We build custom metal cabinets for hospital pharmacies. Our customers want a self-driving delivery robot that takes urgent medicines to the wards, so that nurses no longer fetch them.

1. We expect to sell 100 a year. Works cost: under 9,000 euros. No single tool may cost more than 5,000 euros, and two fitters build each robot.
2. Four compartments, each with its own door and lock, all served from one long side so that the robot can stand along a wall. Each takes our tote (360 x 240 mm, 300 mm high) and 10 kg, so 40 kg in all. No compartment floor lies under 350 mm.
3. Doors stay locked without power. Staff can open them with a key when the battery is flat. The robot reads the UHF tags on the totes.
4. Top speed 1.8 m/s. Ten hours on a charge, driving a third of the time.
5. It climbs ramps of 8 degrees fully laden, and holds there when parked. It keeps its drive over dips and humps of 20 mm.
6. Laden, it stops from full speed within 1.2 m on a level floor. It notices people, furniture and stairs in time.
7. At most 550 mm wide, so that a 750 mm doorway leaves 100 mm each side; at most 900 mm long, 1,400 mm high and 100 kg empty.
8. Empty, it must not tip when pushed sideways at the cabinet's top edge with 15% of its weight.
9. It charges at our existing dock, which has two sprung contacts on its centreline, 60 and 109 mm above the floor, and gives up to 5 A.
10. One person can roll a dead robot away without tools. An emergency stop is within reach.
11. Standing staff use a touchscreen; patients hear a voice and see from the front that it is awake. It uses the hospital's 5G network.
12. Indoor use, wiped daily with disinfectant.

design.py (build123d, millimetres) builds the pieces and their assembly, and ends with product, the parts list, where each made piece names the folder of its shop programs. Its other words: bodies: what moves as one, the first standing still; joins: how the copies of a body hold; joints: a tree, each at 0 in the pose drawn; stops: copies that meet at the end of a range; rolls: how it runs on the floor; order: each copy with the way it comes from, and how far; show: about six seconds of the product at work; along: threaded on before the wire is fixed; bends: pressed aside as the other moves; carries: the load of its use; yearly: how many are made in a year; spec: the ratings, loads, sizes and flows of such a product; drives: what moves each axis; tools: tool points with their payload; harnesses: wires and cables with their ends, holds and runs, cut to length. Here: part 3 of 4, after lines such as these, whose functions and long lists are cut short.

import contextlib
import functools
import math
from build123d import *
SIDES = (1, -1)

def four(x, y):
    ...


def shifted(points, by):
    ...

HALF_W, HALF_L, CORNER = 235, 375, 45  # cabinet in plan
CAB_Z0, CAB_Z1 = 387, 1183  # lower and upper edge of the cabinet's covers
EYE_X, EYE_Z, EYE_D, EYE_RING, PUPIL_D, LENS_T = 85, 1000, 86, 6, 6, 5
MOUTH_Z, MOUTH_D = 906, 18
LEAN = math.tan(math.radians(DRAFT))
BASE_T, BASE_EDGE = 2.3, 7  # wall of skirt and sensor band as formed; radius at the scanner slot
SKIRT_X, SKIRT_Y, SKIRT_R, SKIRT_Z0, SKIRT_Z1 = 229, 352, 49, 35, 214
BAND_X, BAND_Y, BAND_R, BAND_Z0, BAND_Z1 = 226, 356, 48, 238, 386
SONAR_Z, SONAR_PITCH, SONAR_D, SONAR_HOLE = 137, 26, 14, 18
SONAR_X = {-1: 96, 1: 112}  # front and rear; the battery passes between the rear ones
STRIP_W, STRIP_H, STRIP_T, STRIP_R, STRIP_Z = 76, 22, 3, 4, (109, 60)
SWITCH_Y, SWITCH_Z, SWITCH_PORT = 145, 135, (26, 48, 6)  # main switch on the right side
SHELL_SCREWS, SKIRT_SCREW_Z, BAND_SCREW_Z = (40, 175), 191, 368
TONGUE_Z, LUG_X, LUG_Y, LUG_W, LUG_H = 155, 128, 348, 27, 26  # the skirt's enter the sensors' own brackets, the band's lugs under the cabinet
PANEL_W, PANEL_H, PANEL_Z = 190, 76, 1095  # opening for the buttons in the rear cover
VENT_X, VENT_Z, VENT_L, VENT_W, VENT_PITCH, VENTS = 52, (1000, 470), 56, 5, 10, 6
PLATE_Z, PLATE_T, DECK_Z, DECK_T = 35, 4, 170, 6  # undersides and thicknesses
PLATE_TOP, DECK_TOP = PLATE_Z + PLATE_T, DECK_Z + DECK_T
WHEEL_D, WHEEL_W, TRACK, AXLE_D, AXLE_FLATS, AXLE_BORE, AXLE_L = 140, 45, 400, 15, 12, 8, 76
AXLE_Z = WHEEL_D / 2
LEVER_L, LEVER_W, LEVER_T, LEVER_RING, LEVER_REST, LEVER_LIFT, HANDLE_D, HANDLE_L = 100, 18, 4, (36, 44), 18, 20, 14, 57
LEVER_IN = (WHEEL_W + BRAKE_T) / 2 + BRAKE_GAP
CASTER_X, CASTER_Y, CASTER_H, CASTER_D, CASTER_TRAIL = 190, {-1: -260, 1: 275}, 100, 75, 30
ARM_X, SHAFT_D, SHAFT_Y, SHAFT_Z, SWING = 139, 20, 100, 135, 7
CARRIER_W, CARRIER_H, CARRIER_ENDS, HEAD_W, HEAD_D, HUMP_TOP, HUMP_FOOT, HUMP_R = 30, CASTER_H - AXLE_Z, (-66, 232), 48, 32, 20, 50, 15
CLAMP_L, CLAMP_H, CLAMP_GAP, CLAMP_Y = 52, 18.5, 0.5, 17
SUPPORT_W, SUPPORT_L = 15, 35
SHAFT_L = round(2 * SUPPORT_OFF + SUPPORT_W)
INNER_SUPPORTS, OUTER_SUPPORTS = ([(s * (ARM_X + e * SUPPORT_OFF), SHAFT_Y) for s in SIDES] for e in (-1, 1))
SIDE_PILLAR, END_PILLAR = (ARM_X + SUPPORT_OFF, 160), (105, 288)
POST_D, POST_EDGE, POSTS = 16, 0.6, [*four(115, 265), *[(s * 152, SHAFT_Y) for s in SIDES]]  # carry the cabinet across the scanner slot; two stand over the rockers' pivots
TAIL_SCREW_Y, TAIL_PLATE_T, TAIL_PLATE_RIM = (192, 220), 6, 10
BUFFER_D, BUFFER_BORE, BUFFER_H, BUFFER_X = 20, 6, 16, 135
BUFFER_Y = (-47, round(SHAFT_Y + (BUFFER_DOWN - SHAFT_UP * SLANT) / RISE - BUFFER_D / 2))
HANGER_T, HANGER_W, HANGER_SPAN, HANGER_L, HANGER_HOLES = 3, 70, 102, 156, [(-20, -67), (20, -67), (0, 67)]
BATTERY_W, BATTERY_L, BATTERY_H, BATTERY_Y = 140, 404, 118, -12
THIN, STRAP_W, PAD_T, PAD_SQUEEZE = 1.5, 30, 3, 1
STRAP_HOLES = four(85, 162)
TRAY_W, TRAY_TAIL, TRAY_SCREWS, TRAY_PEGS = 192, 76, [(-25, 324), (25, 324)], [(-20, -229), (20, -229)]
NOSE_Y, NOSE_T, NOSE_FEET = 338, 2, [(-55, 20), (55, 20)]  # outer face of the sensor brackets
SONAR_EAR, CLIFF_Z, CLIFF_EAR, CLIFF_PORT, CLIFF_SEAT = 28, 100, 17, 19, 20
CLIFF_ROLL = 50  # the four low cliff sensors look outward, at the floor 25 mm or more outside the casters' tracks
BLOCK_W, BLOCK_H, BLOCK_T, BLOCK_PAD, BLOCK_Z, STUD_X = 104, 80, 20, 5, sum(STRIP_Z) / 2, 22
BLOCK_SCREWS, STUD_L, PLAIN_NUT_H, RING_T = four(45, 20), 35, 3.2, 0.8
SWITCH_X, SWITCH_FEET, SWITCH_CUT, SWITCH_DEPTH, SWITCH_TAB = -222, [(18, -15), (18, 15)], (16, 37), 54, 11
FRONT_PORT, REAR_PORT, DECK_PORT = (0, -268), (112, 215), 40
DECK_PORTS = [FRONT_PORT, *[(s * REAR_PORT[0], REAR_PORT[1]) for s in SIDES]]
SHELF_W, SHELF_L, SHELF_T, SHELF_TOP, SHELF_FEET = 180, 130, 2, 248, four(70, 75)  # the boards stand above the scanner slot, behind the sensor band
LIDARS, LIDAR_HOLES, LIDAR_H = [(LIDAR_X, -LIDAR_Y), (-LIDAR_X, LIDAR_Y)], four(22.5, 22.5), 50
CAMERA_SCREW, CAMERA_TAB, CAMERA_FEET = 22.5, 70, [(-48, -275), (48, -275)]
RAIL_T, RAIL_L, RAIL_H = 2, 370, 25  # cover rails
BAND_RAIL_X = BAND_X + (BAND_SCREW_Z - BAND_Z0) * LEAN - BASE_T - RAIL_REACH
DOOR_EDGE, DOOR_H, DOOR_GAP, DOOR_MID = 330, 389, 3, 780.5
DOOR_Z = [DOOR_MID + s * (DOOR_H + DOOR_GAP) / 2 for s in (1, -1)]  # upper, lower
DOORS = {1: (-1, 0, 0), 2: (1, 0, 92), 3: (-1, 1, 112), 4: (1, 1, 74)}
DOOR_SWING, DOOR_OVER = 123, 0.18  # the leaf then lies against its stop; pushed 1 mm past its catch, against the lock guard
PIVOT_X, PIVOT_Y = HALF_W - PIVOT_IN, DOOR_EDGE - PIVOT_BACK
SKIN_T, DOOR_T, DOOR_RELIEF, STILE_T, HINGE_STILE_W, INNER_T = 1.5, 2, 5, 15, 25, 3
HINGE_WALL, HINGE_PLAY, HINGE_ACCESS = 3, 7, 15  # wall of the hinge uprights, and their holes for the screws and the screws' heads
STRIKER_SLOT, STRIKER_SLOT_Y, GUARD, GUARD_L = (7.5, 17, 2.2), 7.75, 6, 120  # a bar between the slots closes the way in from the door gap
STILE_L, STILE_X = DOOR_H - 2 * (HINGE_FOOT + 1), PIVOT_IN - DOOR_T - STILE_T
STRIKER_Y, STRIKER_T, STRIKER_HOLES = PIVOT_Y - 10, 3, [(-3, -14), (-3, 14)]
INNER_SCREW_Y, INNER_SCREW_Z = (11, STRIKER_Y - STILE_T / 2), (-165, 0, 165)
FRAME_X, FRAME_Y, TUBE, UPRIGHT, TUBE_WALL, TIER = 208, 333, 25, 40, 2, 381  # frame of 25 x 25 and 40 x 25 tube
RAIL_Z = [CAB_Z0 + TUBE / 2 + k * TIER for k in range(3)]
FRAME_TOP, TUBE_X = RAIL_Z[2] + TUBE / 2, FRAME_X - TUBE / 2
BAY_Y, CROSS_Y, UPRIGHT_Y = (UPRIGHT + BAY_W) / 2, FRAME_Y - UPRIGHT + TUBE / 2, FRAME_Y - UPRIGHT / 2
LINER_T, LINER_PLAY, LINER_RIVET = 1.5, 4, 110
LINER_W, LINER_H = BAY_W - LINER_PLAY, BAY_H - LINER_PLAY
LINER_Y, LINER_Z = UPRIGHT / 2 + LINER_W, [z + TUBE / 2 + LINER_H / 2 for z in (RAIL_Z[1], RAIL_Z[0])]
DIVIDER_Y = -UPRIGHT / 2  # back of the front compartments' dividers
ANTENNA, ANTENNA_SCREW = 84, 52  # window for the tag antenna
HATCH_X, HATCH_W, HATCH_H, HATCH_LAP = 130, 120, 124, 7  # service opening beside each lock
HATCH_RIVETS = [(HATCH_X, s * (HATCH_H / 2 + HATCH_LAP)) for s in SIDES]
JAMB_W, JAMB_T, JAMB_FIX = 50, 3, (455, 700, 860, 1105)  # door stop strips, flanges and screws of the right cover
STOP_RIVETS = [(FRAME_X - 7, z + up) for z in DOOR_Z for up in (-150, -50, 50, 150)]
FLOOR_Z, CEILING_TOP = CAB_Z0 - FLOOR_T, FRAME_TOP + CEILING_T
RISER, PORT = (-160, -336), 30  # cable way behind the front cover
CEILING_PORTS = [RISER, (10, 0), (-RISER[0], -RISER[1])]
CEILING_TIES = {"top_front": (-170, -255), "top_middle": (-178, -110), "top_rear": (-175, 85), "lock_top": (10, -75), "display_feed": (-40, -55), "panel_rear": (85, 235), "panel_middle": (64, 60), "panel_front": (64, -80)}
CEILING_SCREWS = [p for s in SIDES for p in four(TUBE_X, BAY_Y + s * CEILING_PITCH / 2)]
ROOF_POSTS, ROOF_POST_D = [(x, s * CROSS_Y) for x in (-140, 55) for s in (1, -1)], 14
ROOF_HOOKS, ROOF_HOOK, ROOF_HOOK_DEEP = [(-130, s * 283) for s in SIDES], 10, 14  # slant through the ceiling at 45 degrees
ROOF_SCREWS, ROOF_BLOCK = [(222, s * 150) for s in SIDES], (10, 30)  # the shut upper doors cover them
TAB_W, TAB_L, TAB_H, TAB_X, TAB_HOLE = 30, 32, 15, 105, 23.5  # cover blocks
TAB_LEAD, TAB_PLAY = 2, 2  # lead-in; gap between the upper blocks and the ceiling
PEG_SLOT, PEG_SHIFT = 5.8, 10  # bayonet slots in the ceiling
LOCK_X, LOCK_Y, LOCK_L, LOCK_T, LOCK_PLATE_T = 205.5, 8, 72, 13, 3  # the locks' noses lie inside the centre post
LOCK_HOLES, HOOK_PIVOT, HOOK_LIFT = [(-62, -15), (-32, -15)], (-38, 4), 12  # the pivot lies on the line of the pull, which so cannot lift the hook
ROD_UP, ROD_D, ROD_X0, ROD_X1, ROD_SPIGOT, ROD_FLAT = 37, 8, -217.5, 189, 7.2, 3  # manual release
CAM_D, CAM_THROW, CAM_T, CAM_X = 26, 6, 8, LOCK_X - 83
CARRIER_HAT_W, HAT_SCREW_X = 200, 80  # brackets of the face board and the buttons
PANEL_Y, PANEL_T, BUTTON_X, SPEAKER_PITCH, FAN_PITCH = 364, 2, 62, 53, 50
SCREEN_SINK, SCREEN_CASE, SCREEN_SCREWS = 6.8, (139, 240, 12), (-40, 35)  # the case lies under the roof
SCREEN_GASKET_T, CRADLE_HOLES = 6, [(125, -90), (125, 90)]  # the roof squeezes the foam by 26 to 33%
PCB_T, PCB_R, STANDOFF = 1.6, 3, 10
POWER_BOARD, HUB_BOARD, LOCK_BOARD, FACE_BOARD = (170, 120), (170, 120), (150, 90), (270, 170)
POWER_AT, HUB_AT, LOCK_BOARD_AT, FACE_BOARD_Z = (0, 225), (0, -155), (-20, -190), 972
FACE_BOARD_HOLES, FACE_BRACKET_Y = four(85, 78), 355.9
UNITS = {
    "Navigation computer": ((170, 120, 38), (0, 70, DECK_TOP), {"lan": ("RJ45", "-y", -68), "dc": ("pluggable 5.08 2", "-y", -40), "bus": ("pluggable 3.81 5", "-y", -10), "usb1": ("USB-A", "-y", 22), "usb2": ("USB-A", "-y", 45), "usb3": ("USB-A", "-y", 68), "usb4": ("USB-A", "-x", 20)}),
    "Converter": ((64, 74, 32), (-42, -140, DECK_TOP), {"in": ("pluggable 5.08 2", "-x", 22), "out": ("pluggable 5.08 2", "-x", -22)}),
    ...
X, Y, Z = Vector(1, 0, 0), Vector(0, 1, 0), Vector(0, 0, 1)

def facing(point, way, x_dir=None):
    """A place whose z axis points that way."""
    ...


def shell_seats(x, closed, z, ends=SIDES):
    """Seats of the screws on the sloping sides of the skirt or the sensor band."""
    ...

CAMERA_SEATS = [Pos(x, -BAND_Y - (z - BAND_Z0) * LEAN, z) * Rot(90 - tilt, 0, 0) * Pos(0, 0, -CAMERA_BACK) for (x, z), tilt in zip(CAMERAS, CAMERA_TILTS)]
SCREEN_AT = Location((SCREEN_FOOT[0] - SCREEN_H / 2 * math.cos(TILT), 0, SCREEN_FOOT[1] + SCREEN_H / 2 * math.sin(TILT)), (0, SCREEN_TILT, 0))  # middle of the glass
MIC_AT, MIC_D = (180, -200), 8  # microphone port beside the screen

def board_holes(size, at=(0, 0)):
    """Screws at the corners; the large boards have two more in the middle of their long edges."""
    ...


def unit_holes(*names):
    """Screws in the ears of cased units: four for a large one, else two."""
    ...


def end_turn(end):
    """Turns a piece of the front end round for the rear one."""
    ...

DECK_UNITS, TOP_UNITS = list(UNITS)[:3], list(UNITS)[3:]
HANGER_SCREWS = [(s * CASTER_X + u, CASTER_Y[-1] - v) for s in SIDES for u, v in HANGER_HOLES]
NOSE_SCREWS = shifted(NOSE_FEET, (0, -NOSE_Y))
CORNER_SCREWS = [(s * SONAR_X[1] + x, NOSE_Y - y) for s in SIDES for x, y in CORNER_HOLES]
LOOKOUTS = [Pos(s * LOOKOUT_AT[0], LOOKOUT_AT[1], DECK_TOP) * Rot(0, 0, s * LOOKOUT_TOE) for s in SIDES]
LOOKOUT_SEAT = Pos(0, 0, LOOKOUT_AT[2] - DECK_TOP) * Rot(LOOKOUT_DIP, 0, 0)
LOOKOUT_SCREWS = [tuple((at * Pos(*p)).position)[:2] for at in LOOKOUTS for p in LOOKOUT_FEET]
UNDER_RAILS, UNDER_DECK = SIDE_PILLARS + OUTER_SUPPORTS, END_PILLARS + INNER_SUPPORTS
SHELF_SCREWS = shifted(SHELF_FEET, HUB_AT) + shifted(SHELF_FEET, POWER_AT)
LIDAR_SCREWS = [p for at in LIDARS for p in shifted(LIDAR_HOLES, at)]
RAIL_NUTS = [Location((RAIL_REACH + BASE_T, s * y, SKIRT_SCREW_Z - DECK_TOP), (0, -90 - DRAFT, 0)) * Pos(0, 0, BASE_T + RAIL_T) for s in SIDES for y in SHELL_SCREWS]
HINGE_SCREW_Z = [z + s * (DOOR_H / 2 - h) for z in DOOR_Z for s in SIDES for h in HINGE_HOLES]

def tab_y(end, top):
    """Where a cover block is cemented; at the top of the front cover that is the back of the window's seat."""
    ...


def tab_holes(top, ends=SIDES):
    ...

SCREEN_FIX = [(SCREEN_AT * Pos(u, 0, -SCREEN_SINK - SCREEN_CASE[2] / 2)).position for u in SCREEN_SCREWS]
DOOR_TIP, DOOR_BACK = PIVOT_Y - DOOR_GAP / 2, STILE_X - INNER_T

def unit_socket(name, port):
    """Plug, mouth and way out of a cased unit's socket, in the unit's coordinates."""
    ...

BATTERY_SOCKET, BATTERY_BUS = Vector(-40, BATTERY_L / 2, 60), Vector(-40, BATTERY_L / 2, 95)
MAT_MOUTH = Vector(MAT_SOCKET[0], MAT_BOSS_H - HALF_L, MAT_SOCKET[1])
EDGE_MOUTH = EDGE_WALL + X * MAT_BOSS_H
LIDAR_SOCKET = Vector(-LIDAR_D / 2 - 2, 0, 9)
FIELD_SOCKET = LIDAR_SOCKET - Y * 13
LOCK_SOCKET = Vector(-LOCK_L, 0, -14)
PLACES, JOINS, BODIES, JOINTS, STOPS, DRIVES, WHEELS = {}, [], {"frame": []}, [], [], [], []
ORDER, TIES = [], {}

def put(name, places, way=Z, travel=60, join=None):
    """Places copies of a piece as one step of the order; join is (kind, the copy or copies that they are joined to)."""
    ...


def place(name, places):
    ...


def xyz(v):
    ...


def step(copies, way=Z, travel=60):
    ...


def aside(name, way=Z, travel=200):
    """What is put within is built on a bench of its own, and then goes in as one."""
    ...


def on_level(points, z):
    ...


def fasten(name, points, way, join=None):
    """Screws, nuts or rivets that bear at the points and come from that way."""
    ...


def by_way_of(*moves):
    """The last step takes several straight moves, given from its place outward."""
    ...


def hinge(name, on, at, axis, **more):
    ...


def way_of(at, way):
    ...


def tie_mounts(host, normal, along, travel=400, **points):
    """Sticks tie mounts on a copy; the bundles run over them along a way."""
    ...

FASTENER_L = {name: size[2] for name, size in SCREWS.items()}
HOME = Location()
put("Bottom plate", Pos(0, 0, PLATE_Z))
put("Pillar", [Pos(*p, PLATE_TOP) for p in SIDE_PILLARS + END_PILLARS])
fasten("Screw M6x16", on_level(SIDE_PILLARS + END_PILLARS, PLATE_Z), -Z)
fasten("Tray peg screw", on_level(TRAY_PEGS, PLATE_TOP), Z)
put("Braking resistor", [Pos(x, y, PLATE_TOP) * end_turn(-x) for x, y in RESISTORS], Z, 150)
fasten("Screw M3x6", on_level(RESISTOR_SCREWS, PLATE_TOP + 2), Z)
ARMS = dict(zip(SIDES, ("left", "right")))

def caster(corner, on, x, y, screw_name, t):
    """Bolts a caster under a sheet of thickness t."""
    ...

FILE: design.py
for k, (s, side) in enumerate(ARMS.items()):
    x, hub, arm = s * ARM_X, facing((s * TRACK / 2, 0, AXLE_Z), s * X), f"{side} suspension"
    supports, lever_at = [INNER_SUPPORTS[k], OUTER_SUPPORTS[k]], hub * Rot(0, 0, s * (180 - LEVER_REST))
    buffers = put("Travel buffer", [Pos(s * BUFFER_X, y, PLATE_TOP) for y in BUFFER_Y], Z, 150, ("glue", "Bottom plate-1"))
    hinge(arm, "frame", (x, SHAFT_Y, SHAFT_Z), -X, range=[-SWING, SWING], holds_by="load")  # it stands on its two wheels, and the floor moves it
    with aside(f"{side} drive", Z, 250):
        swinging = put("Wheel carrier", Pos(x, 0, AXLE_Z))
        for e in SIDES:
            swinging += put("Arm bush", facing((x + e * HEAD_W / 2, SHAFT_Y, SHAFT_Z), e * X), e * X, 30, ("press", swinging[0]))
        fixed = place("Hub motor stator", hub) + place("Hub motor brake", lever_at * Rot(0, 0, -s * LEVER_LIFT / 2)) + place("Hub motor bearing", [hub * Pos(0, 0, z) for z in (-19.5, 8.5)])
        turning, lever = place("Hub motor rotor", hub) + place("Drive tyre", hub), place("Hub motor brake lever", lever_at)
        step(fixed + turning + lever, -Z)
        swinging += put("Axle clamp", Pos(x, 0, AXLE_Z), -Z) + fasten("Clamp screw", [(x, e * CLAMP_Y, AXLE_Z + CARRIER_H) for e in SIDES], Z)
        lever += put("Brake handle", lever_at * Pos(LEVER_L, 0, LEVER_T / 2 - LEVER_IN), s * X)
        lever += fasten("Screw M6x16", [(lever_at * Pos(LEVER_L, 0, -LEVER_T / 2 - LEVER_IN)).position], -s * X)
        with aside(f"rear {side} caster unit", Y, 80):
            swinging += put("Caster bracket", Location((s * CASTER_X, CASTER_Y[1], CASTER_H + TAIL_PLATE_T / 2), (0, 90 - 90 * s, 0)))
            swinging += caster(f"rear {side}", arm, s * CASTER_X, CASTER_Y[1], "Screw M8x20", TAIL_PLATE_T)
        swinging += fasten("Screw M8x20", [(x, y, CASTER_H + TAIL_PLATE_T) for y in TAIL_SCREW_Y], Z)
        put("Pivot shaft", facing((x - SHAFT_L / 2, SHAFT_Y, SHAFT_Z), X), -s * X, 90)
        for e, p in zip((-s, s), supports):
            put("Shaft support", Pos(*p, PLATE_TOP), e * X, 80)
        fasten("Set screw", [(u, v + SHAFT_D / 2 + FASTENER_L["Set screw"], SHAFT_Z) for u, v in supports], Y)
    fasten("Screw M6x16", on_level(supports, PLATE_Z), -Z)
    BODIES[arm], BODIES[f"{side} wheel"], BODIES[f"{side} brake lever"] = swinging + fixed, turning, lever
    hinge(f"{side} wheel", arm, hub.position, X)
    hinge(f"{side} brake lever", arm, (hub * Pos(0, 0, -LEVER_IN)).position, -X, range=[0, LEVER_LIFT], holds_by=[fixed[1], lever[0]])
    STOPS += [{"joint": arm, "at": at, "between": [swinging[0], buffer]} for at, buffer in zip((-SWING, SWING), buffers)]
    STOPS += [{"joint": f"{side} brake lever", "at": at, "between": [lever[0], fixed[1]]} for at in (0, LEVER_LIFT)]
    DRIVES.append({"joint": f"{side} wheel", "by": [fixed[0], turning[0]], "rated": 8.5, "peak": 25.5, "speed": 1475, "brake": True})  # 246 rpm: 1.8 m/s
    WHEELS.append([f"{side} wheel", turning[1]])
    tie_mounts(f"Shaft support-{2 * k + 1}", -s * X, Y, 40, **{f"{side}_wheel": (supports[0][0] - s * SUPPORT_W / 2, SHAFT_Y, 85)})

# Main switch
with aside("main switch"):
    put("Switch bracket", Pos(SWITCH_X, SWITCH_Y, PLATE_TOP))
    put("Main switch", facing((SWITCH_X, SWITCH_Y, SWITCH_Z), -X), -X, 60, ("snap", "Switch bracket-1"))
fasten("Screw M4x8", on_level(shifted(SWITCH_FEET, (SWITCH_X, SWITCH_Y)), PLATE_TOP + NOSE_T), Z)


def sensor(name, seat, ear):
    """Screws a sensor to its bracket from behind."""
    put(name, seat, way_of(seat, Z))
    put("Screw M3x8", [seat * Location((e * ear, 0, -NOSE_T), (180, 0, 0)) for e in SIDES], way_of(seat, -Z), 20)


def corner_sensors(side, end):
    for name, z, ear, roll in (("Ultrasonic sensor", SONAR_Z, SONAR_EAR, 0), ("Cliff sensor", CLIFF_Z, CLIFF_EAR, CLIFF_ROLL)):
        sensor(name, facing((side * SONAR_X[end], end * NOSE_Y, z), end * Y, -end * X) * Rot(0, 0, -end * side * roll), ear)


# Sensors and charging strips at the front
with aside("front sensors"):
    put("Sensor bracket", Pos(0, -NOSE_Y, PLATE_TOP))
    for s in SIDES:
        corner_sensors(s, -1)
    put("Charging block", facing((0, -NOSE_Y, BLOCK_Z), -Y), -Y)
    fasten("Tapping screw", [(x, NOSE_T - NOSE_Y, BLOCK_Z + z) for x, z in BLOCK_SCREWS], Y)
    for z, pole in zip(STRIP_Z, ("plus", "minus")):
        with aside(f"{pole} strip", -Y, 50):
            strip = put("Charging strip", facing((0, -NOSE_Y - BLOCK_T, z), -Y))
            put("Charging stud", [facing((s * STUD_X, -NOSE_Y - BLOCK_T - STRIP_T, z), Y) for s in SIDES], -Y, 40, ("press", strip[0]))
    # Each lead's ring lies between two nuts, so that its contact doesn't bear on the plastic
    fasten("Plain nut M4", [(-STUD_X, -NOSE_Y, z) for z in STRIP_Z], Y)
    fasten("Nut M4", [p for z in STRIP_Z for p in ((STUD_X, -NOSE_Y, z), (-STUD_X, PLAIN_NUT_H + RING_T - NOSE_Y, z))], Y)
fasten("Screw M4x8", on_level(NOSE_SCREWS, PLATE_TOP + NOSE_T), Z)
tie_mounts("Bottom plate-1", Z, Y, front_edge=(-110, -175, PLATE_TOP), **{f"{side}_resistor": (s * 109, 140, PLATE_TOP) for s, side in ARMS.items()})


def cover_rails(name, places, way):
    for at, side in zip(places, ("left", "right")):
        with aside(f"{side} {name} rail", way, 60):
            rail = put("Cover rail", at)
            put("Clinch nut M4", [at * seat for seat in RAIL_NUTS], way_of(at * RAIL_NUTS[0], Z), 20, ("press", rail[0]))


# Deck with the front casters and the cabinet posts
with aside("deck"):
    put("Deck", Pos(0, 0, DECK_Z))
    put("Deck grommet", [Pos(*p, DECK_Z) for p in DECK_PORTS], Z, 20, ("snap", "Deck-1"))
    put("Cabinet post", [Pos(*p, DECK_TOP) for p in POSTS])
    fasten("Screw M8x20", on_level(POSTS, DECK_Z), -Z)
    for s, side in ARMS.items():
        hanger_at = Pos(s * CASTER_X, CASTER_Y[-1], CASTER_H) * end_turn(1)
        with aside(f"front {side} caster unit", -Z, 40):
            hanger = put("Caster hanger", hanger_at)
            fasten("Clinch nut M6", [(hanger_at * Pos(*p, DECK_Z - CASTER_H - HANGER_T)).position for p in HANGER_HOLES], -Z, ("press", hanger[0]))
            caster(f"front {side}", "frame", s * CASTER_X, CASTER_Y[-1], "Screw M8x16", HANGER_T)
    fasten("Screw M6x16", on_level(HANGER_SCREWS, DECK_TOP), Z)
    for s, side in ARMS.items():
        with aside(f"rear {side} sensors", -Z, 40):
            put("Corner bracket", Pos(s * SONAR_X[1], NOSE_Y, DECK_Z) * end_turn(1))
            corner_sensors(s, 1)
    fasten("Screw M4x8", on_level(CORNER_SCREWS, DECK_Z - NOSE_T), -Z)
    tie_mounts("Deck-1", -Z, Y, **{f"{side}_{name}": (s * x, y, DECK_Z) for s, side in ARMS.items() for name, x, y in (("corner", 130, 284), ("rising", 105, 162))})
    tie_mounts("Deck-1", -Z, X, **{f"{side}_crossing": (s * 139, 176, DECK_Z) for s, side in ARMS.items()})  # hold the leads that cross the rockers
cover_rails("skirt", [Location((s * SIDE_PILLAR[0], 0, DECK_TOP), (0, 0, 90 - 90 * s)) for s in SIDES], Z)
fasten("Screw M6x16", on_level(UNDER_RAILS, DECK_TOP + RAIL_T) + on_level(UNDER_DECK, DECK_TOP), Z)

# The battery slides in from the rear on its tray
with aside("battery", Y, 615):
    tray = put("Battery tray", Pos(0, BATTERY_Y, PLATE_TOP))[0]
    put("Tray stud", [Pos(x, BATTERY_Y + y, PLATE_TOP) for x, y in STRAP_HOLES], -Z, 20, ("press", tray))
    put("Battery", Pos(0, BATTERY_Y, PLATE_TOP + THIN), Z, 150)
    for j, (_, y) in enumerate(STRAP_HOLES[:2]):
        with aside(f"battery strap {j + 1}"):
            strap = put("Battery strap", Pos(0, BATTERY_Y + y, PLATE_TOP + THIN))
            put("Battery pad", Pos(0, BATTERY_Y + y, PLATE_TOP + THIN + BATTERY_H - PAD_SQUEEZE), -Z, 130, ("glue", strap))
    fasten("Nut M4", on_level(shifted(STRAP_HOLES, (0, BATTERY_Y)), PLATE_TOP + 2 * THIN), Z)
fasten("Screw M4x8", on_level(TRAY_SCREWS, PLATE_TOP + THIN), Z)

# Electronics on the deck; the fuses are reached behind the rear sensor band
for name in DECK_UNITS:
    put(name, Pos(UNITS[name][1]))
fasten("Screw M4x8", on_level(unit_holes(*DECK_UNITS), DECK_TOP + 2), Z)
for name, size, at in (("Hub board", HUB_BOARD, HUB_AT), ("Power board", POWER_BOARD, POWER_AT)):
    with aside(f"{name.lower()} shelf"):
        shelf = put("Board shelf", Pos(*at, DECK_TOP))[0]
        put("Clinch standoff", [Pos(*p, SHELF_TOP - SHELF_T) for p in board_holes(size, at)], -Z, 20, ("press", shelf))
        put(name, Pos(*at, SHELF_TOP - SHELF_T + STANDOFF))
        fasten("Screw M3x6", on_level(board_holes(size, at), SHELF_TOP - SHELF_T + STANDOFF + PCB_T), Z)
fasten("Screw M4x8", on_level(SHELF_SCREWS, DECK_TOP + SHELF_T), Z)
fasten("Hex standoff", on_level(LIDAR_SCREWS, DECK_TOP), Z)
put("Lidar", [Pos(x, y, DECK_TOP + STANDOFF) * end_turn(y) * Rot(0, 0, -90) for x, y in LIDARS])
fasten("Screw M3x8", on_level(LIDAR_SCREWS, DECK_TOP + STANDOFF + 3), Z)
tie_mounts("Board shelf-1", -Y, Z, 20, **{name: (x, HUB_AT[1] - SHELF_L / 2, 228) for name, x in (("shelf", 0), ("lookout_feed", 50))})
tie_mounts("Deck-1", Z, X, lookout=(0, -308, DECK_TOP))
tie_mounts("Deck-1", Z, Y, **{f"{side}_{name}": (s * 135, y, DECK_TOP) for s, side in ARMS.items() for name, y in (("front", -200 if s < 0 else -130), ("middle", 20), ("rear", 140))})
for at, side in zip(LOOKOUTS, ARMS.values()):
    with aside(f"{side} lookout"):
        put("Lookout bracket", at)
        sensor("Cliff sensor", at * LOOKOUT_SEAT, CLIFF_EAR)
fasten("Screw M4x8", on_level(LOOKOUT_SCREWS, DECK_TOP + NOSE_T), Z)

# Cabinet frame: TIG welded in a jig, with no bead in the corners of the bays, then powder-coated
with aside("cabinet frame", Z, 100):
    floor = put("Cabinet floor", Pos(0, 0, FLOOR_Z))[0]
    uprights = {}
    for s, names in zip(SIDES, (("Centre post", "Front hinge upright", "Rear hinge upright"), ("Back post", "Right upright", "Right upright"))):
        for end, name in zip((0, -1, 1), names):
            uprights[s, end] = put(name, Pos(s * TUBE_X, end * UPRIGHT_Y, CAB_Z0) * end_turn(end if s < 0 else 0), Z, 60, ("weld", floor))[0]
        for end in SIDES:
            *low, top = [facing((s * TUBE_X, end * UPRIGHT / 2, z), end * Y, -end * X) for z in RAIL_Z]
            rails = put("Side rail", low, s * X, 60, ("weld", uprights[s, 0])) + put("Top rail", top, s * X, 60, ("weld", uprights[s, 0]))
            JOINS += [[rail, uprights[s, end], "weld"] for rail in rails] + [[rails[0], floor, "weld"]]
    for end in SIDES:
        rails = put("Cross rail", [facing((TUBE - FRAME_X, end * CROSS_Y, z), X) for z in RAIL_Z], end * Y, 80, ("weld", uprights[1, end]))
        JOINS += [[rail, uprights[-1, end], "weld"] for rail in rails] + [[rails[0], floor, "weld"]]
    put("Lock plate", [Pos(LOCK_X, 0, z) for z in DOOR_Z], -X, 60, ("weld", "Centre post-1"))
    put("Lock guard", [Pos(FRAME_X + GUARD / 2, 0, z) for z in DOOR_Z], X, 60, ("weld", "Centre post-1"))
    put("Band lug", [end_turn(end) * Pos(s * LUG_X, -LUG_Y, FLOOR_Z) for end in SIDES for s in SIDES], -Z, 40, ("weld", floor))
    put("Floor bushing", Pos(*RISER, FLOOR_Z), Z, 15, ("snap", floor))
    cover_rails("band", [Pos(s * BAND_RAIL_X, 0, FLOOR_Z) * Rot(0, 0, 90 - 90 * s) * Rot(180, 0, 0) for s in SIDES], -Z)
    with aside("cameras", -Z, 40):
        put("Camera bracket", HOME)
        for seat in CAMERA_SEATS:
            put("Depth camera", seat, way_of(seat, Z))
            fasten("Screw M3x8", [(seat * Pos(s * CAMERA_SCREW, 0, -NOSE_T)).position for s in SIDES], way_of(seat, -Z))
    tie_mounts(floor, -Z, Y, camera1=(-112, -170, FLOOR_Z), camera2=(48, -225, FLOOR_Z))
    fasten("Screw M6x16", on_level(four(BAND_RAIL_X, SIDE_PILLAR[1]) + CAMERA_FEET, CAB_Z0), Z)
    fasten("Nut M6", on_level(four(BAND_RAIL_X, SIDE_PILLAR[1]) + CAMERA_FEET, FLOOR_Z - RAIL_T), -Z)
fasten("Screw M8x20", on_level(POSTS, CAB_Z0), Z)
by_way_of(Z * 850)

# Locks, back to back in the centre post, and the release rods
for n, (end, tier, _) in DOORS.items():
    at = Pos(LOCK_X, end * LOCK_Y, DOOR_Z[tier])
    case, hook = place("Lock case", at), place("Lock hook", at)
    step(case + hook)
    by_way_of(X * -TUBE, Y * (end * 60))
    BODIES[f"latch {n}"] = hook
    hinge(f"latch {n}", "frame", at.position + Vector(HOOK_PIVOT[0], 0, HOOK_PIVOT[1]), -Y, range=[0, HOOK_LIFT])
    DRIVES.append({"joint": f"latch {n}", "by": case + hook, "rated": 0.15, "peak": 0.3, "speed": 120})  # estimated for a 14 W solenoid; it only lifts, and a spring drops the hook
fasten("Screw M4x35", [(LOCK_X + x, -LOCK_Y - LOCK_T / 2, z + up) for z in DOOR_Z for x, up in LOCK_HOLES], -Y)
fasten("Nut M4", [(LOCK_X + x, LOCK_Y + LOCK_T / 2, z + up) for z in DOOR_Z for x, up in LOCK_HOLES], Y)
RELEASES = {"upper release": DOOR_Z[0] + ROD_UP, "lower release": DOOR_Z[1] + ROD_UP}
for name, z in RELEASES.items():
    put("Pivot bush", facing((FRAME_X - TUBE, 0, z), -X), -X, 100, ("press", "Centre post-1"))
    rod = put("Release rod", facing((ROD_X0, 0, z), X), -X, 420)
    cam = put("Release cam", facing((CAM_X, 0, z), X), Z, 40)
    ORDER[-1]["aside"] = {rod[0]: [-90, 0, 0]}
    BODIES[name] = rod + cam + fasten("Set screw", [(CAM_X, 0, z + ROD_FLAT + FASTENER_L["Set screw"])], Z)

# Compartments: each liner is stitch-welded into a box, coated, slid in and riveted; the silicone bead in its seams and round its mouth isn't drawn
LINERS, ANTENNAS, GASKETS = {}, {}, {}
for n in (1, 3, 2, 4):
    end, tier, _ = DOORS[n]
    at = Location((0, end * LINER_Y, LINER_Z[tier]), (90 + 90 * end, 0, 0))
    with aside(f"liner {n}", X, 450):
        shell = put("Liner shell", at)
        LINERS[n] = shell + put("Liner wall", at, -end * Y, 300, ("weld", shell))
    by_way_of(Y * (end * LINER_PLAY / 2), X * 450)
    fasten("Liner rivet", [(at * Pos(x, LINER_W - LINER_T, z)).position for x, z in four(TUBE_X, LINER_RIVET)], end * Y)
    put("Lock hatch", at * Pos(HATCH_X, LINER_W - LINER_T, 0), X, 200)
    fasten("Hatch rivet", [(at * Pos(x, LINER_W - 2 * LINER_T, z)).position for x, z in HATCH_RIVETS], end * Y)
    window = (at * Pos(-FRAME_X, LINER_W / 2, 0)).position
    ANTENNAS[n] = put("Tag antenna", facing(window, -X, -Y), -X)[0]
    fasten("Screw M3x8", [window + Vector(LINER_T, 0, s * ANTENNA_SCREW) for s in SIDES], X)
    GASKETS[n] = put("Door gasket", facing((FRAME_X, end * BAY_Y, LINER_Z[tier] + LINER_PLAY / 2), X), X, 40, ("glue", uprights[1, end]))[0]
    JOINS.append([GASKETS[n], "Centre post-1", "glue"])
    if end < 0:
        tie_mounts(LINERS[n][1], Y, X, **{f"tier{tier}": (50, DIVIDER_Y, DOOR_Z[tier] - 14)})
    if n == 1:
        tie_mounts(LINERS[n][1], Y, Z, upper_locks=(10, DIVIDER_Y, 1070), middle_locks=(-10, DIVIDER_Y, 880))
        tie_mounts(shell[0], -Y, Z, riser_high=(RISER[0], -LINER_Y, 1010))
    if n == 3:
        tie_mounts(shell[0], -Y, Z, riser_low=(RISER[0], -LINER_Y, 580))
        tie_mounts(LINERS[n][1], Y, Z, lower_locks=(10, DIVIDER_Y, 690))
    if n == 2:
        tie_mounts(shell[0], Y, Z, panel_plug=(160, LINER_Y, 1085))
    if tier == 0:
        tie_mounts(LINERS[n][1], -X, Z, **{f"coax{k}{name}": (-FRAME_X, end * y, z) for k, name, y, z in ((n + 2, "low", 45, 830), (n + 2, "middle", 45, 980), (n + 2, "high", 45, 1125), (n, "high", 95, 1125))})
tie_mounts("Cross rail-5", -Y, Z, riser_middle=(RISER[0], -CROSS_Y - TUBE / 2, RAIL_Z[1]))
for end in (-1, 1):
    put("Door stop", Pos(HALF_W - JAMB_W / 2, end * (FRAME_Y + JAMB_T / 2), CAB_Z0), Z, 820)
    fasten("Stop rivet", [(x, end * (FRAME_Y + JAMB_T), z) for x, z in STOP_RIVETS], end * Y)

# Face board at the front; buttons, speaker and fan at the rear
with aside("face", -Y, 60):
    put("Face bracket", HOME)
    eyes = shifted(FACE_BOARD_HOLES, (0, FACE_BOARD_Z))
    put("Clinch standoff", [facing((x, THIN - FACE_BRACKET_Y, z), -Y) for x, z in eyes], Y, 20, ("press", "Face bracket-1"))
    put("Face board", facing((0, THIN - FACE_BRACKET_Y - STANDOFF, FACE_BOARD_Z), -Y), -Y)
    fasten("Screw M3x6", [(x, THIN - FACE_BRACKET_Y - STANDOFF - PCB_T, z) for x, z in eyes], -Y)
with aside("buttons", Y, 90):
    panel = put("Button panel", end_turn(1))[0]
    fasten("Clinch nut M3", [(VENT_X + x, PANEL_Y - PANEL_T, VENT_Z[0] + z) for x, z in four(SPEAKER_PITCH / 2, SPEAKER_PITCH / 2)], -Y, ("press", panel))
    fasten("Clinch nut M3", [(x - VENT_X, PANEL_Y, VENT_Z[0] + z) for x, z in four(FAN_PITCH / 2, FAN_PITCH / 2)], Y, ("press", panel))
    stop_at = facing((0, PANEL_Y, PANEL_Z), Y)
    BODIES["stop button"] = place("Emergency stop head", stop_at)
    step(place("Emergency stop body", stop_at) + BODIES["stop button"], Y)
    put("Emergency stop nut", facing((0, PANEL_Y - PANEL_T, PANEL_Z), -Y), -Y)
    put("Push button", facing((BUTTON_X, PANEL_Y, PANEL_Z), Y), Y)  # on and off
    put("Key switch", facing((-BUTTON_X, PANEL_Y, PANEL_Z), Y), Y)  # asks the controller to release the wheels
    put("Panel nut", [facing((s * BUTTON_X, PANEL_Y - PANEL_T, PANEL_Z), -Y) for s in SIDES], -Y)
    put("Speaker", facing((VENT_X, PANEL_Y, VENT_Z[0]), Y), Y)
    fasten("Screw M3x6", [(VENT_X + x, PANEL_Y + 0.8, VENT_Z[0] + z) for x, z in four(SPEAKER_PITCH / 2, SPEAKER_PITCH / 2)], Y)
    put("Fan", facing((-VENT_X, PANEL_Y - PANEL_T, VENT_Z[0]), -Y), -Y)
    fasten("Screw M3x20", [(x - VENT_X, PANEL_Y - PANEL_T - 15, VENT_Z[0] + z) for x, z in four(FAN_PITCH / 2, FAN_PITCH / 2)], -Y)
    tie_mounts(panel, -Y, X, panel=(88, PANEL_Y - PANEL_T, 1055))
JOINTS.append({"name": "stop button", "type": "slide", "on": "frame", "moves": "stop button", "at": xyz(stop_at.position + Y * 10), "axis": [0, -1, 0], "range": [0, 5]})
for end, t in zip(SIDES, (PANEL_T, THIN)):
    fasten("Tapping screw", [(s * HAT_SCREW_X, end * (CROSS_Y + TUBE / 2 + t), z) for s in SIDES for z in RAIL_Z[1:]], end * Y)

# Ceiling with the upper electronics
with aside("ceiling", Z, 60):
    put("Ceiling", Pos(0, 0, FRAME_TOP))
    put("Clinch standoff", [Pos(*p, FRAME_TOP) for p in board_holes(LOCK_BOARD, LOCK_BOARD_AT)], -Z, 20, ("press", "Ceiling-1"))
    put("Ceiling grommet", [Pos(*p, FRAME_TOP) for p in CEILING_PORTS], Z, 20, ("snap", "Ceiling-1"))
fasten("Tapping screw", on_level([p for p in CEILING_SCREWS if p not in unit_holes(*TOP_UNITS)], CEILING_TOP), Z)  # the last one also holds an ear of the modem
tie_mounts("Ceiling-1", Z, Y, **{name: (*p, CEILING_TOP) for name, p in CEILING_TIES.items()})
put("Lock board", Pos(*LOCK_BOARD_AT, FRAME_TOP + STANDOFF))
fasten("Screw M3x6", on_level(board_holes(LOCK_BOARD, LOCK_BOARD_AT), FRAME_TOP + STANDOFF + PCB_T), Z)
for name in TOP_UNITS:
    put(name, Pos(UNITS[name][1]))
put("Screen cradle", HOME)
fasten("Tapping screw", on_level(unit_holes(*TOP_UNITS), CEILING_TOP + 2) + on_level(CRADLE_HOLES, CEILING_TOP + THIN), Z)
put("Touchscreen", SCREEN_AT)
for s in SIDES:
    fasten("Screw M3x8", [p + Y * (s * (SCREEN_CASE[1] / 2 + THIN)) for p in SCREEN_FIX], s * Y)
put("Screen gasket", SCREEN_AT * Pos(0, 0, -SCREEN_SINK), way_of(SCREEN_AT, Z), 20, ("glue", "Touchscreen-1"))
put("Microphone", Pos(*MIC_AT, CEILING_TOP), Z, 60, ("glue", "Ceiling-1"))

# Roof: it hooks into the ceiling, and takes two screws from below, behind the upper doors
with aside("roof", (X + Z).normalized(), 200):
    put("Roof", HOME)
    put("Roof rim", HOME, -Z, 80, ("glue", "Roof-1"))
    put("Roof post", [Pos(*p, CEILING_TOP) for p in ROOF_POSTS], -Z, 60, ("glue", "Roof-1"))
    put("Roof hook", [Location((*p, FRAME_TOP), (0, 45, 0)) for p in ROOF_HOOKS], -Z, 60, ("glue", "Roof-1"))
    roof_blocks = put("Roof block", [Pos(*p, CEILING_TOP) for p in ROOF_SCREWS], -Z, 60, ("glue", "Roof rim-1"))
    fasten("Insert M3", on_level(ROOF_SCREWS, CEILING_TOP), -Z, ("press", roof_blocks))
fasten("Screw M3x8", on_level(ROOF_SCREWS, FRAME_TOP), -Z)

# Doors: each goes on with its two hinge brackets, which are screwed from inside the frame
for n, (end, tier, angle) in DOORS.items():
    pivot = Vector(PIVOT_X, end * PIVOT_Y, DOOR_Z[tier])
    at = Pos(pivot) * Rot(0, 0, end * angle) * Rot(90 + 90 * end, 0, 0)
    inward, tipward = way_of(at, -X), way_of(at, Y)
    barb_up = Location((0, 2 * STRIKER_Y + STRIKER_T, 0), (180, 0, 0)) if end > 0 else HOME  # a rear door is a front one upside down
    with aside(f"door {n} unit", X, 100):
        leaf = put("Door skin", at)
        stile = put("Hinge stile", at, inward, 40, ("glue", leaf[0]))
        with aside(f"door {n} lock stile", inward, 40):
            leaf += put("Lock stile", at, join=("glue", leaf[0])) + put("Striker", at * barb_up, tipward)
            leaf += fasten("Screw M4x20", [(at * Pos(x, STRIKER_Y - STILE_T, z)).position for x, z in STRIKER_HOLES], -tipward)
        leaf += stile + put("Door inner face", at, inward, 80)
        leaf += fasten("Door screw", [(at * Pos(DOOR_BACK, y, z)).position for y in INNER_SCREW_Y for z in INNER_SCREW_Z], inward)
        for s, name in zip(SIDES, ("upper", "lower")):
            leaf += put("Pivot bush", facing(pivot + Z * (s * STILE_L / 2), s * Z), s * Z, 20, ("press", stile))
            foot = facing(pivot + Z * (s * DOOR_H / 2), -s * Z)
            with aside(f"door {n} {name} hinge", s * Z, 80):
                put("Hinge pin", foot, s * Z, 20, ("press", put("Hinge bracket", foot)))
    if not angle:
        ORDER[-1]["aside"] = {f"Lock hook-{n}": [0, 0, 3.3]}  # the striker lifts the hook
    fasten("Hinge screw", [(FRAME_X - HINGE_WALL, pivot.Y, z) for z in HINGE_SCREW_Z[4 * tier:4 * tier + 4]], -X)
    by_way_of(X * -60, Y * (end * 60))
    BODIES[f"door {n}"] = leaf
    # The solenoid lifts the hook to open; on closing it is the striker's slope that lifts it
    hinge(f"door {n}", "frame", pivot, end * Z, range=[-angle - DOOR_OVER, DOOR_SWING - angle], after={f"latch {n}": HOOK_LIFT}, holds_by="hand")
    STOPS += [{"joint": f"door {n}", "at": DOOR_SWING - angle, "between": [leaf[0], f"Door stop-{1 if end < 0 else 2}"]}, {"joint": f"door {n}", "at": -angle - DOOR_OVER, "between": [leaf[0], f"Lock guard-{tier + 1}"]}]

# Right cover with the two key locks of the manual release
with aside("right cover", -X, 70):
    put("Right cover", HOME)
    for tier, (name, z) in enumerate(RELEASES.items()):
        at = facing((-HALF_W, 0, z), -X, -Y)
        barrel, plug = place("Key lock barrel", at), place("Key lock plug", at)
        step(barrel + plug, -X)
        put("Panel nut", facing((SKIN_T - HALF_W, 0, z), X), X)
        BODIES[name] += plug
        hinge(name, "frame", at.position, X, after={f"latch {n}": HOOK_LIFT for n in DOORS if DOORS[n][1] == tier}, holds_by=barrel + plug)
for end in SIDES:
    fasten("Tapping screw", [(-TUBE_X, end * (FRAME_Y + SKIN_T), z) for z in JAMB_FIX], end * Y)

# End covers: two pegs hook sideways into the ceiling, and the foot takes two screws from below
for end, name in ((-1, "Front cover"), (1, "Rear cover")):
    with aside(name.lower()):
        cover = put(name, end_turn(end))[0]
        for top, z, way in ((True, FRAME_TOP - TAB_PLAY, Z), (False, CAB_Z0, -Z)):
            tabs = put("Cover block", [facing((s * TAB_X, tab_y(end, top), z), way, X * (-end * way.Z)) for s in SIDES], -end * Y, 50, ("glue", cover))
            fasten("Insert M4", on_level(tab_holes(top, [end]), z), way, ("press", tabs))
        fasten("Cover peg screw", on_level(tab_holes(True, [end]), FRAME_TOP - TAB_PLAY), Z)
        if end < 0:
            window = put("Face window", HOME, -Y, 20, ("glue", cover))[0]
            eyes = [facing((s * EYE_X, -HALF_L, EYE_Z), Y) for s in SIDES]
            rings = put("Eye light guide", eyes, -Y, 20, ("glue", window))
            put("Pupil light guide", eyes, -Y, 20, ("glue", put("Eye disc", eyes, -Y, 20, ("glue", rings))))
            put("Mouth lens", facing((0, -HALF_L, MOUTH_Z), Y), -Y, 20, ("glue", window))
            for trim in ("Bumper mat", "Left corner guard", "Right corner guard"):
                put(trim, HOME, -Y, 40, ("glue", cover))
            put("Bumper band", HOME, -Y, 40, ("glue", "Bumper mat-1"))
    by_way_of(X * PEG_SHIFT, Y * (end * 90))
    fasten("Screw M4x10", on_level(tab_holes(False, [end]), FLOOR_Z), -Z)
    by_way_of(Z * -80, Y * (end * 80))

# Skirt and sensor band, in halves: each slides on until its tongues are in their slots, and is screwed at the sides
SKIRT_NOSE, BAND_NOSE = BASE_T - SKIRT_Y - (SKIRT_Z1 - TONGUE_Z) * LEAN, BASE_T - BAND_Y - (BAND_SCREW_Z - BAND_Z0) * LEAN
for end, half in ((-1, "Front"), (1, "Rear")):
    with aside(f"{half.lower()} skirt", end * Y, 400):
        shell = put(f"{half} skirt", end_turn(end))[0]
        put("Cover tongue", [end_turn(end) * Pos(s * SONAR_X[end], SKIRT_NOSE, TONGUE_Z) for s in SIDES], -end * Y, 60, ("glue", shell))
        put("Skirt switch strip", end_turn(end), Z, 200, ("glue", shell))
    with aside(f"{half.lower()} sensor band", end * Y, 400):
        shell = put(f"{half} sensor band", end_turn(end))[0]
        put("Cover tongue", [end_turn(end) * Location((s * LUG_X, BAND_NOSE, BAND_SCREW_Z), (0, 180, 0)) for s in SIDES], -end * Y, 60, ("glue", shell))
for seats in (shell_seats(SKIRT_X, SKIRT_Z1, SKIRT_SCREW_Z), shell_seats(BAND_X, BAND_Z0, BAND_SCREW_Z)):
    for s in SIDES:
        side = [at for at in seats if at.position.X * s > 0]
        put("Skirt screw", side, way_of(side[0], Z), 20)


# ================================================================ wiring
def on_board(board, ref, **more):
    return {"board": f"{board} board-1", "ref": ref, **more}


def on_copy(copy, by, at, out, row=None, **more):
    """A plug or terminal on a copy, given in the piece's coordinates."""
    name, number = copy.rsplit("-", 1)
    where = PLACES[name][int(number) - 1]
    row = row or (Y if abs(out.X) > 0.9 else X)
    return {"on": copy, "by": by, "at": xyz((where * Pos(at)).position), "out": xyz(way_of(where, out)), "row": xyz(way_of(where, row)), **more}


def on_unit(name, port, **more):
    return on_copy(f"{name}-1", *unit_socket(name, port), **more)


def wires(start, end, size, amps, *nets, first=1, second=1):
    """Wires from pin to pin in turn; a net is (name, colour)."""
    return [[net, f"{start}.{first + k}", f"{end}.{second + k}", f"{size} {colour}", amps] for k, (net, colour) in enumerate(nets)]


def harness(name, after, ends, runs, wired=(), cables=(), **breakouts):
    names = [stop for run in runs for stop in (run["via"] if isinstance(run, dict) else run) if isinstance(stop, str)]
    holds = {**{stop: TIES[stop] for stop in names if stop in TIES}, **{stop: {"at": xyz(at), "along": xyz(way)} for stop, (at, way) in breakouts.items()}}
    HARNESSES.append({"name": name, "after": after, "ends": ends, "holds": holds, "runs": runs, "wires": [*wired], "cables": [*cables]})


def braided(*via):
    return {"via": [*via], "cover": "braid"}


def twisted(*via):
    return {"via": [*via], "cover": "twisted"}


def ready_made(name, after, cable, a, b, *via):
    harness(name, after, {"a": a, "b": b}, [["a", *via, "b"]], cables=[{**cable, "from": "a", "to": "b"}])


# Rails
#   48 V  battery, 22 Ah -> main switch, a 20 A long-delay breaker on AWG12 (13.5 A rated; it holds the 36 A peak for over 10 s) -> power board; charging strips -> 7.5 A fuse and blocking diode
#   48 V  motor rail: a sealed DC relay -> a 10 A time-delay fuse, an XT30 plug and AWG16 for each wheel drive (5.5 A rated, 16.5 A for 3 s; the fuse holds 20 A for 5 s)
#         precharge through a fusible 22 ohm: only on the controller's command and with the stop button out; a timer on the power board ends it within 0.6 s
#   12 V  5 A fuse -> converter, 10 A -> hub board: its controller and the brakes, 3 A, always; behind the load switch navigation computer 4 A, riser 5 A, sensors and stop loops 1 A
#    5 V  module on the lock board, 2 A: controller and face; the computers' USB ports: lidars, cameras, screen, tag reader
# Loads
#   wheel drives with their encoders, and the battery's gauge: CAN from the navigation computer (Computer bus, Left deck, Left wheel, Right wheel, Battery bus); each drive switches its own braking resistor
#   wheel brakes: springs apply them; the hub board's run relay holds them off (Left deck, Left wheel, Right wheel), or its release relay; without power, the two brake handles
#   release relay: needs the key switch held, the stop button out, and the controller's permission, which it gives only after 2 s at rest on a slope under 2 degrees, and for 60 s a turn of the key
#   stop button: one contact feeds the motor relay and its precharge, the other the run relay for brakes and enable, and the release relay (Panel, Rear panel, Riser, Left deck)
#   lidars: the contacts of their stop fields lie in series with the run relay's coil (Lookout, Right deck); the fields grow with the speed, to 1.3 m at 1.8 m/s
#   hub board's controller: drops the relays on the bumper mat (Riser), a skirt's switch strip (Front sensors, Left deck), a cliff or ultrasonic sensor or a lost heartbeat;
#         reads motor rail, brakes, stop fields and dock back; works the load switch by the on and off button. Reversing, docking and the crests of ramps are driven at 0.3 m/s at most
#   lock solenoids and door switches: lock board (Locks); fan: lock board (Rear panel, Panel); face: lock board (Riser)
#   ultrasonic and cliff sensors, inertial unit: RS485 through the hub board; lidars and cameras: USB of the navigation computer
#   screen, tag reader, speaker and microphone: display computer; both computers reach the 5G modem by Ethernet
HARNESSES = []
IN_BASE, ON_DECK, ON_TOP = TIES["right_resistor"]["tie"], TIES["right_rear"]["tie"], "Microphone-1"
TIES["lock_top"]["after"] = ON_TOP
TIES["post"] = {"tie": "Cabinet post-3", "at": [POSTS[2][0] - POST_D / 2 - 4, POSTS[2][1], 275], "along": [0, 0, 1]}
GROUND = ("GND", "black")
CAN = [("CANH", "yellow"), ("CANL", "green")]
RS485 = [("RS485_A", "white"), ("RS485_B", "blue")]
SENSOR = [("+12S", "red"), GROUND, *RS485]
USB, LAN, COAX = {"kind": "USB cable", "d": 3.5, "amps": 0.8}, {"kind": "Cat6 slim patch cable", "d": 3.8}, {"kind": "RG316 coax", "d": 2.5}

BUS = [GROUND, *CAN, ("ENABLE", "violet"), ("BRAKE", "orange"), GROUND]
RING_Z = 12 - SWITCH_DEPTH - PLAIN_NUT_H


def up_through(port, x, y):
    return [[port[0] + x, port[1] + y, z] for z in (DECK_Z - 12, DECK_TOP + 14)]


def corner(n, hub):
    """Ends and wires of the two sensors of a corner."""
    ends = {f"{name}{n}": on_copy(f"{piece} sensor-{n}", "JST XH 4", (0, 0, 0), -Z) for name, piece in (("sonar", "Ultrasonic"), ("cliff", "Cliff"))}
    return ends, [wire for k, name in enumerate(ends) for wire in wires(hub, name, "AWG26", 0.03, *SENSOR, first=4 * k + 1)]


def skirt_switch(n, hub, net):
    """End and wires of a skirt's switch strip."""
    return {"edge": on_copy(f"Skirt switch strip-{n}", "JST PH 2", EDGE_MOUTH, X)}, wires(hub, "edge", "AWG26", 0.001, (net, "green"), GROUND, first=9)


def stop_field(n, hub, *nets):
    """End and wires of a lidar's field contact."""
    return {"field": on_copy(f"Lidar-{n}", "JST PH 2", FIELD_SOCKET, -X)}, wires(hub, "field", "AWG26", 0.04, *zip(nets, ("violet", "grey")), first=9)


LEFT_PORT, RIGHT_PORT = DECK_PORTS[1:]
harness("Battery", ON_DECK,
        {"pack": on_copy("Battery-1", "XT60", BATTERY_SOCKET, Y, keyed="male here, female at the board"), "board": on_board("Power", "J1"),
         **{name: on_copy("Main switch-1", "ring M4", (0, s * SWITCH_TAB, RING_Z), X, -Z) for name, s in (("live", 1), ("switched", -1))}},
        [["pack", 160, [-55, 240, 104], "fork"], ["live", 68, "right_crossing"], ["switched", 52, "right_crossing"], ["right_crossing", 68, "fork"], ["fork", 155, "board"]],
        [["GND", "pack.1", "board.1", "AWG12 silicone black", 13], ["PACK", "pack.2", "live.1", "AWG12 silicone red", 13], ["VBAT", "switched.1", "board.2", "AWG12 silicone red", 13]],
        fork=((RIGHT_PORT[0] + 3, RIGHT_PORT[1] + 8, DECK_TOP + 10), Z))
harness("Battery bus", ON_DECK, {"pack": on_copy("Battery-1", "JST XH 3", BATTERY_BUS, Y), "board": on_board("Power", "J9")},
        [twisted("pack", 280, [-75, 215, 138], *up_through(RIGHT_PORT, 9, -3), "board")], wires("pack", "board", "AWG24", 0.05, GROUND, *CAN))
for n, s, power, bus in ((1, 1, "J2", "J6"), (2, -1, "J3", "J7")):
    tie = f"{ARMS[s]}_wheel"
    harness(f"{ARMS[s].title()} wheel", IN_BASE,
            {"motor": on_copy(f"Hub motor stator-{n}", "lead", (0, 0, -AXLE_L), -Z, pitch=0.7), "power": on_board("Power", power, after=ON_DECK), "bus": on_board("Power", bus, after=ON_DECK),
             "resistor": on_copy(f"Braking resistor-{n}", "solder", (-29, 0, 9), -X, pitch=7)},
            [braided("motor", 135, tie), braided(tie, 115, f"{ARMS[s]}_rising", 180, *up_through(DECK_PORTS[n], s * 2, -6), "fork"), ["fork", 85, "power"], twisted("fork", 60, "bus"), [tie, 70, f"{ARMS[s]}_resistor", 44, "resistor"]],
            wires("motor", "power", "AWG16 silicone", 5.5, GROUND, (ARMS[s].upper(), "red")) + wires("motor", "bus", "AWG26 flex", 0.05, *BUS[:4], first=3)
            + wires("motor", "bus", "AWG24 flex", 0.85, *BUS[4:], first=7, second=5) + wires("motor", "resistor", "AWG20 silicone", 1, ("DUMP+", "white"), ("DUMP-", "grey"), first=9),
            fork=((s * 112, 209, 280), Z))

harness("12 V feed", ON_DECK, {"unit": on_unit("Converter", "out", keyed="coding key"), "board": on_board("Hub", "J1")}, [["unit", 145, "board"]], wires("unit", "board", "AWG16", 8, ("+12V", "yellow"), GROUND))
harness("Computer power", ON_DECK, {"hub": on_board("Hub", "J2"), "unit": on_unit("Navigation computer", "dc")}, [twisted("hub", 160, "unit")], wires("hub", "unit", "AWG20", 1.7, ("+12C", "yellow"), GROUND))
harness("Computer bus", ON_DECK, {"hub": on_board("Hub", "J5"), "unit": on_unit("Navigation computer", "bus")}, [twisted("hub", 155, "unit")], wires("hub", "unit", "AWG24", 0.05, *CAN, GROUND, *RS485))
harness("Inertial unit", ON_DECK, {"hub": on_board("Hub", "J8"), "unit": on_unit("Inertial unit", "bus")}, [twisted("hub", 130, "unit")], wires("hub", "unit", "AWG26", 0.03, *SENSOR))
(left_ends, left_wires), (right_ends, right_wires) = corner(1, "left"), corner(2, "right")
edge_end, edge_wires = skirt_switch(1, "right", "EDGE_FRONT")
harness("Front sensors", ON_DECK, {"left": on_board("Hub", "J6"), "right": on_board("Hub", "J7"), **left_ends, **right_ends, **edge_end},
        [twisted("left", 75, "shelf"), twisted("right", 70, "shelf"), braided("shelf", 130, *up_through(FRONT_PORT, 5, 4)[::-1], "fork"), twisted("fork", 214, [-70, -260, 80], [-100, -225, 72], "front_edge", 151, "edge"),
         *[twisted("fork", 125, [math.copysign(72, end["at"][0]), -316, end["at"][2]], name) for name, end in {**left_ends, **right_ends}.items()]],
        left_wires + right_wires + edge_wires, fork=((0, -290, SONAR_Z), -Y))
field_end, field_wires = stop_field(1, "hub", "READY", "FIELD")
harness("Lookout", ON_DECK, {"hub": on_board("Hub", "J12"), **{side: on_copy(f"Cliff sensor-{n}", "JST XH 4", (0, 0, 0), -Z) for n, side in enumerate(ARMS.values(), 5)}, **field_end},
        [twisted("hub", 70, "lookout_feed", 130, "lookout"), twisted("lookout", 130, "left"), twisted("lookout", 120, "right"), twisted("lookout_feed", 160, "field")],
        wires("hub", "left", "AWG26", 0.03, *SENSOR) + wires("hub", "right", "AWG26", 0.03, *SENSOR, first=5) + field_wires)
(ends, sensor_wires), (edge_end, edge_wires) = corner(3, "sensors"), skirt_switch(2, "sensors", "EDGE_REAR")
harness("Left deck", ON_DECK, {"hub": on_board("Hub", "J4"), "power": on_board("Power", "J8"), "sensors": on_board("Hub", "J9"), **ends, **edge_end},
        [twisted("hub", 210, "left_middle"), twisted("sensors", 245, "left_middle"), twisted("left_middle", 125, "left_rear"), twisted("left_rear", 155, "power"),
         twisted("left_rear", 190, *up_through(LEFT_PORT, 3, 7)[::-1], "left_corner"), *[twisted("left_corner", length, name) for length, name in zip((75, 100), ends)],
         twisted("left_rear", 190, *up_through(LEFT_PORT, -8, 2)[::-1], "left_crossing", 140, "edge")],
        sensor_wires + edge_wires + wires("hub", "power", "AWG24", 0.05, *BUS[:4]) + wires("hub", "power", "AWG22", 1.7, *BUS[4:], first=5, second=5)
        + wires("hub", "power", "AWG24", 0.25, ("V_DOCK", "grey"), ("COIL", "brown"), ("PULL", "blue"), ("V_MOTOR", "white"), ("PRECHARGE", "pink"), first=7, second=7))
(ends, sensor_wires), (field_end, field_wires) = corner(4, "sensors"), stop_field(2, "sensors", "FIELD", "CLEAR")
harness("Right deck", ON_DECK,
        {"feed": on_board("Power", "J4"), "converter": on_unit("Converter", "in", keyed="coding key"), "charge": on_board("Power", "J5"), "sensors": on_board("Hub", "J10"), **ends, **field_end,
         **{pole: on_copy(f"Charging stud-{n}", "ring M4", (0, 0, STRIP_T + BLOCK_T + PLAIN_NUT_H), X, Z) for pole, n in (("plus", 2), ("minus", 4))}},
        [["plus", 75, "fork"], ["minus", 105, "fork"], braided("fork", 245, *up_through(FRONT_PORT, -7, -3), [-35, -242, 203], [-85, -246, 196], "right_front"), braided("right_front", 230, "right_middle"),
         twisted("converter", 175, "right_middle"), twisted("sensors", 205, "right_middle"), braided("right_middle", 125, "right_rear"), twisted("right_rear", 170, "feed"), twisted("right_rear", 165, "charge"),
         twisted("right_rear", 190, *up_through(RIGHT_PORT, -10, 1)[::-1], "right_corner"), *[twisted("right_corner", length, name) for length, name in zip((75, 100), ends)], twisted("right_rear", 145, "field")],
        sensor_wires + field_wires + wires("feed", "converter", "AWG18", 2.5, ("CONV", "red"), GROUND) + [["CHARGE", "charge.1", "plus.1", "AWG18 red", 5], ["GND", "charge.2", "minus.1", "AWG18 black", 5]],
        fork=((-7, -272, 125), Z))
ready_made("Front lidar", ON_DECK, USB, on_copy("Lidar-1", "USB-C", LIDAR_SOCKET, -X), on_unit("Navigation computer", "usb3"), 140, "left_front", 145)
ready_made("Rear lidar", ON_DECK, USB, on_copy("Lidar-2", "USB-C", LIDAR_SOCKET, -X), on_unit("Navigation computer", "usb4"), 205)
ready_made("Upper camera", "@cabinet frame", USB, on_copy("Depth camera-1", "USB-C", (0, 0, 0), -Z), on_unit("Navigation computer", "usb1"), 175, "camera1", 310)
ready_made("Lower camera", "@cabinet frame", USB, on_copy("Depth camera-2", "USB-C", (0, 0, 0), -Z), on_unit("Navigation computer", "usb2"), 95, "camera2", 310)

harness("Locks", TIES["lower_locks"]["tie"],
        {"board": on_board("Lock", "J2", after=ON_TOP, fitted_in_place=True), **{f"lock{n}": on_copy(f"Lock case-{n}", "JST XH 4", LOCK_SOCKET, -X, Z) for n in DOORS}},
        [braided("board", 100, "lock_top", 215, [10, -15, 1203], [*CEILING_PORTS[1], CEILING_TOP], "upper_locks", 195, "middle_locks", 195, "lower_locks"),
         ["upper_locks", 130, "tier0"], ["lower_locks", 140, "tier1"], *[twisted(f"tier{tier}", 85 + 3 * end, f"lock{n}") for n, (end, tier, _) in DOORS.items()]],
        [[net, f"board.{2 * n + pin}", f"lock{n}.{k + 1}", size, amps] for n in DOORS for k, (net, pin, size, amps) in
         enumerate((("+12L", -1, "AWG24 red", 1.2), (f"LOCK{n}", 7, "AWG24 blue", 1.2), (f"SHUT{n}", 8, "AWG26 white", 0.01), ("GND", 0, "AWG26 black", 0.01)))])
harness("Riser", ON_TOP,
        {"hub": on_board("Hub", "J3"), "board": on_board("Lock", "J1"), "computer": on_unit("Navigation computer", "lan"), "modem": on_unit("5G modem", "base"),
         "lamps": on_board("Lock", "J4"), "face": on_board("Face", "J1"), "feed": on_board("Lock", "J6"), "dc": on_unit("5G modem", "dc"), "bumper": on_copy("Bumper mat-1", "JST PH 2", MAT_MOUTH, Y)},
        [["hub", 130, "post"], ["computer", 330, [-140, -90, 225], [-145, -215, 228], "post"], twisted("bumper", 215, "riser_low"),
         braided("post", 350, [*RISER, FLOOR_Z], "riser_low", 210, "riser_middle", 240, "riser_high", 285, [*RISER, CEILING_TOP], [-165, -312, 1204], "top_front"),
         twisted("face", 145, "riser_high"), ["top_front", 130, "board"], ["top_front", 150, "lamps"],
         ["top_front", 150, "top_middle", 205, "top_rear", 92, "modem"], twisted("feed", 145, "top_middle"), twisted("top_rear", 120, "dc")],
        [["+12R", "hub.1", "board.1", "AWG18 yellow", 4], ["GND", "hub.6", "board.5", "AWG18 black", 4], ["BUMP", "hub.5", "bumper.1", "AWG26 green", 0.001], ["GND", "hub.10", "bumper.2", "AWG26 black", 0.001]]
        + wires("hub", "board", "AWG24", 0.25, ("+12S>LOOP_A", "red"), ("+12S>LOOP_B", "brown"), ("WAKE", "white"), first=2, second=2)
        + wires("hub", "board", "AWG24", 0.25, ("COIL", "orange"), ("READY", "violet"), ("FREE", "blue"), first=7, second=6)
        + wires("lamps", "face", "AWG22", 1, ("+5V", "red"), ("DATA", "white"), GROUND) + wires("feed", "dc", "AWG24", 0.4, ("+12M", "yellow"), GROUND),
        [{**LAN, "from": "computer", "to": "modem"}])
# The panel's leads are soldered on the bench, and end in one plug
PANEL_NETS = {"stop": [("LOOP_A", "red"), ("COIL", "orange"), ("LOOP_B", "brown"), ("READY", "violet")], "wake": [("WAKE", "white"), GROUND], "free": [("FREE", "blue"), GROUND],
              "fan": [("+12M", "red"), GROUND], "speaker": [("VOICE+", "grey"), ("VOICE-", "white")]}
PANEL_PINS = [(name, k + 1, *net) for name, nets in PANEL_NETS.items() for k, net in enumerate(nets)]
PANEL_PLUG = {"on": TIES["panel_plug"]["tie"], "by": "Micro-Fit 2x6", "at": xyz(Vector(TIES["panel_plug"]["at"]) + Y), "row": xyz(X)}
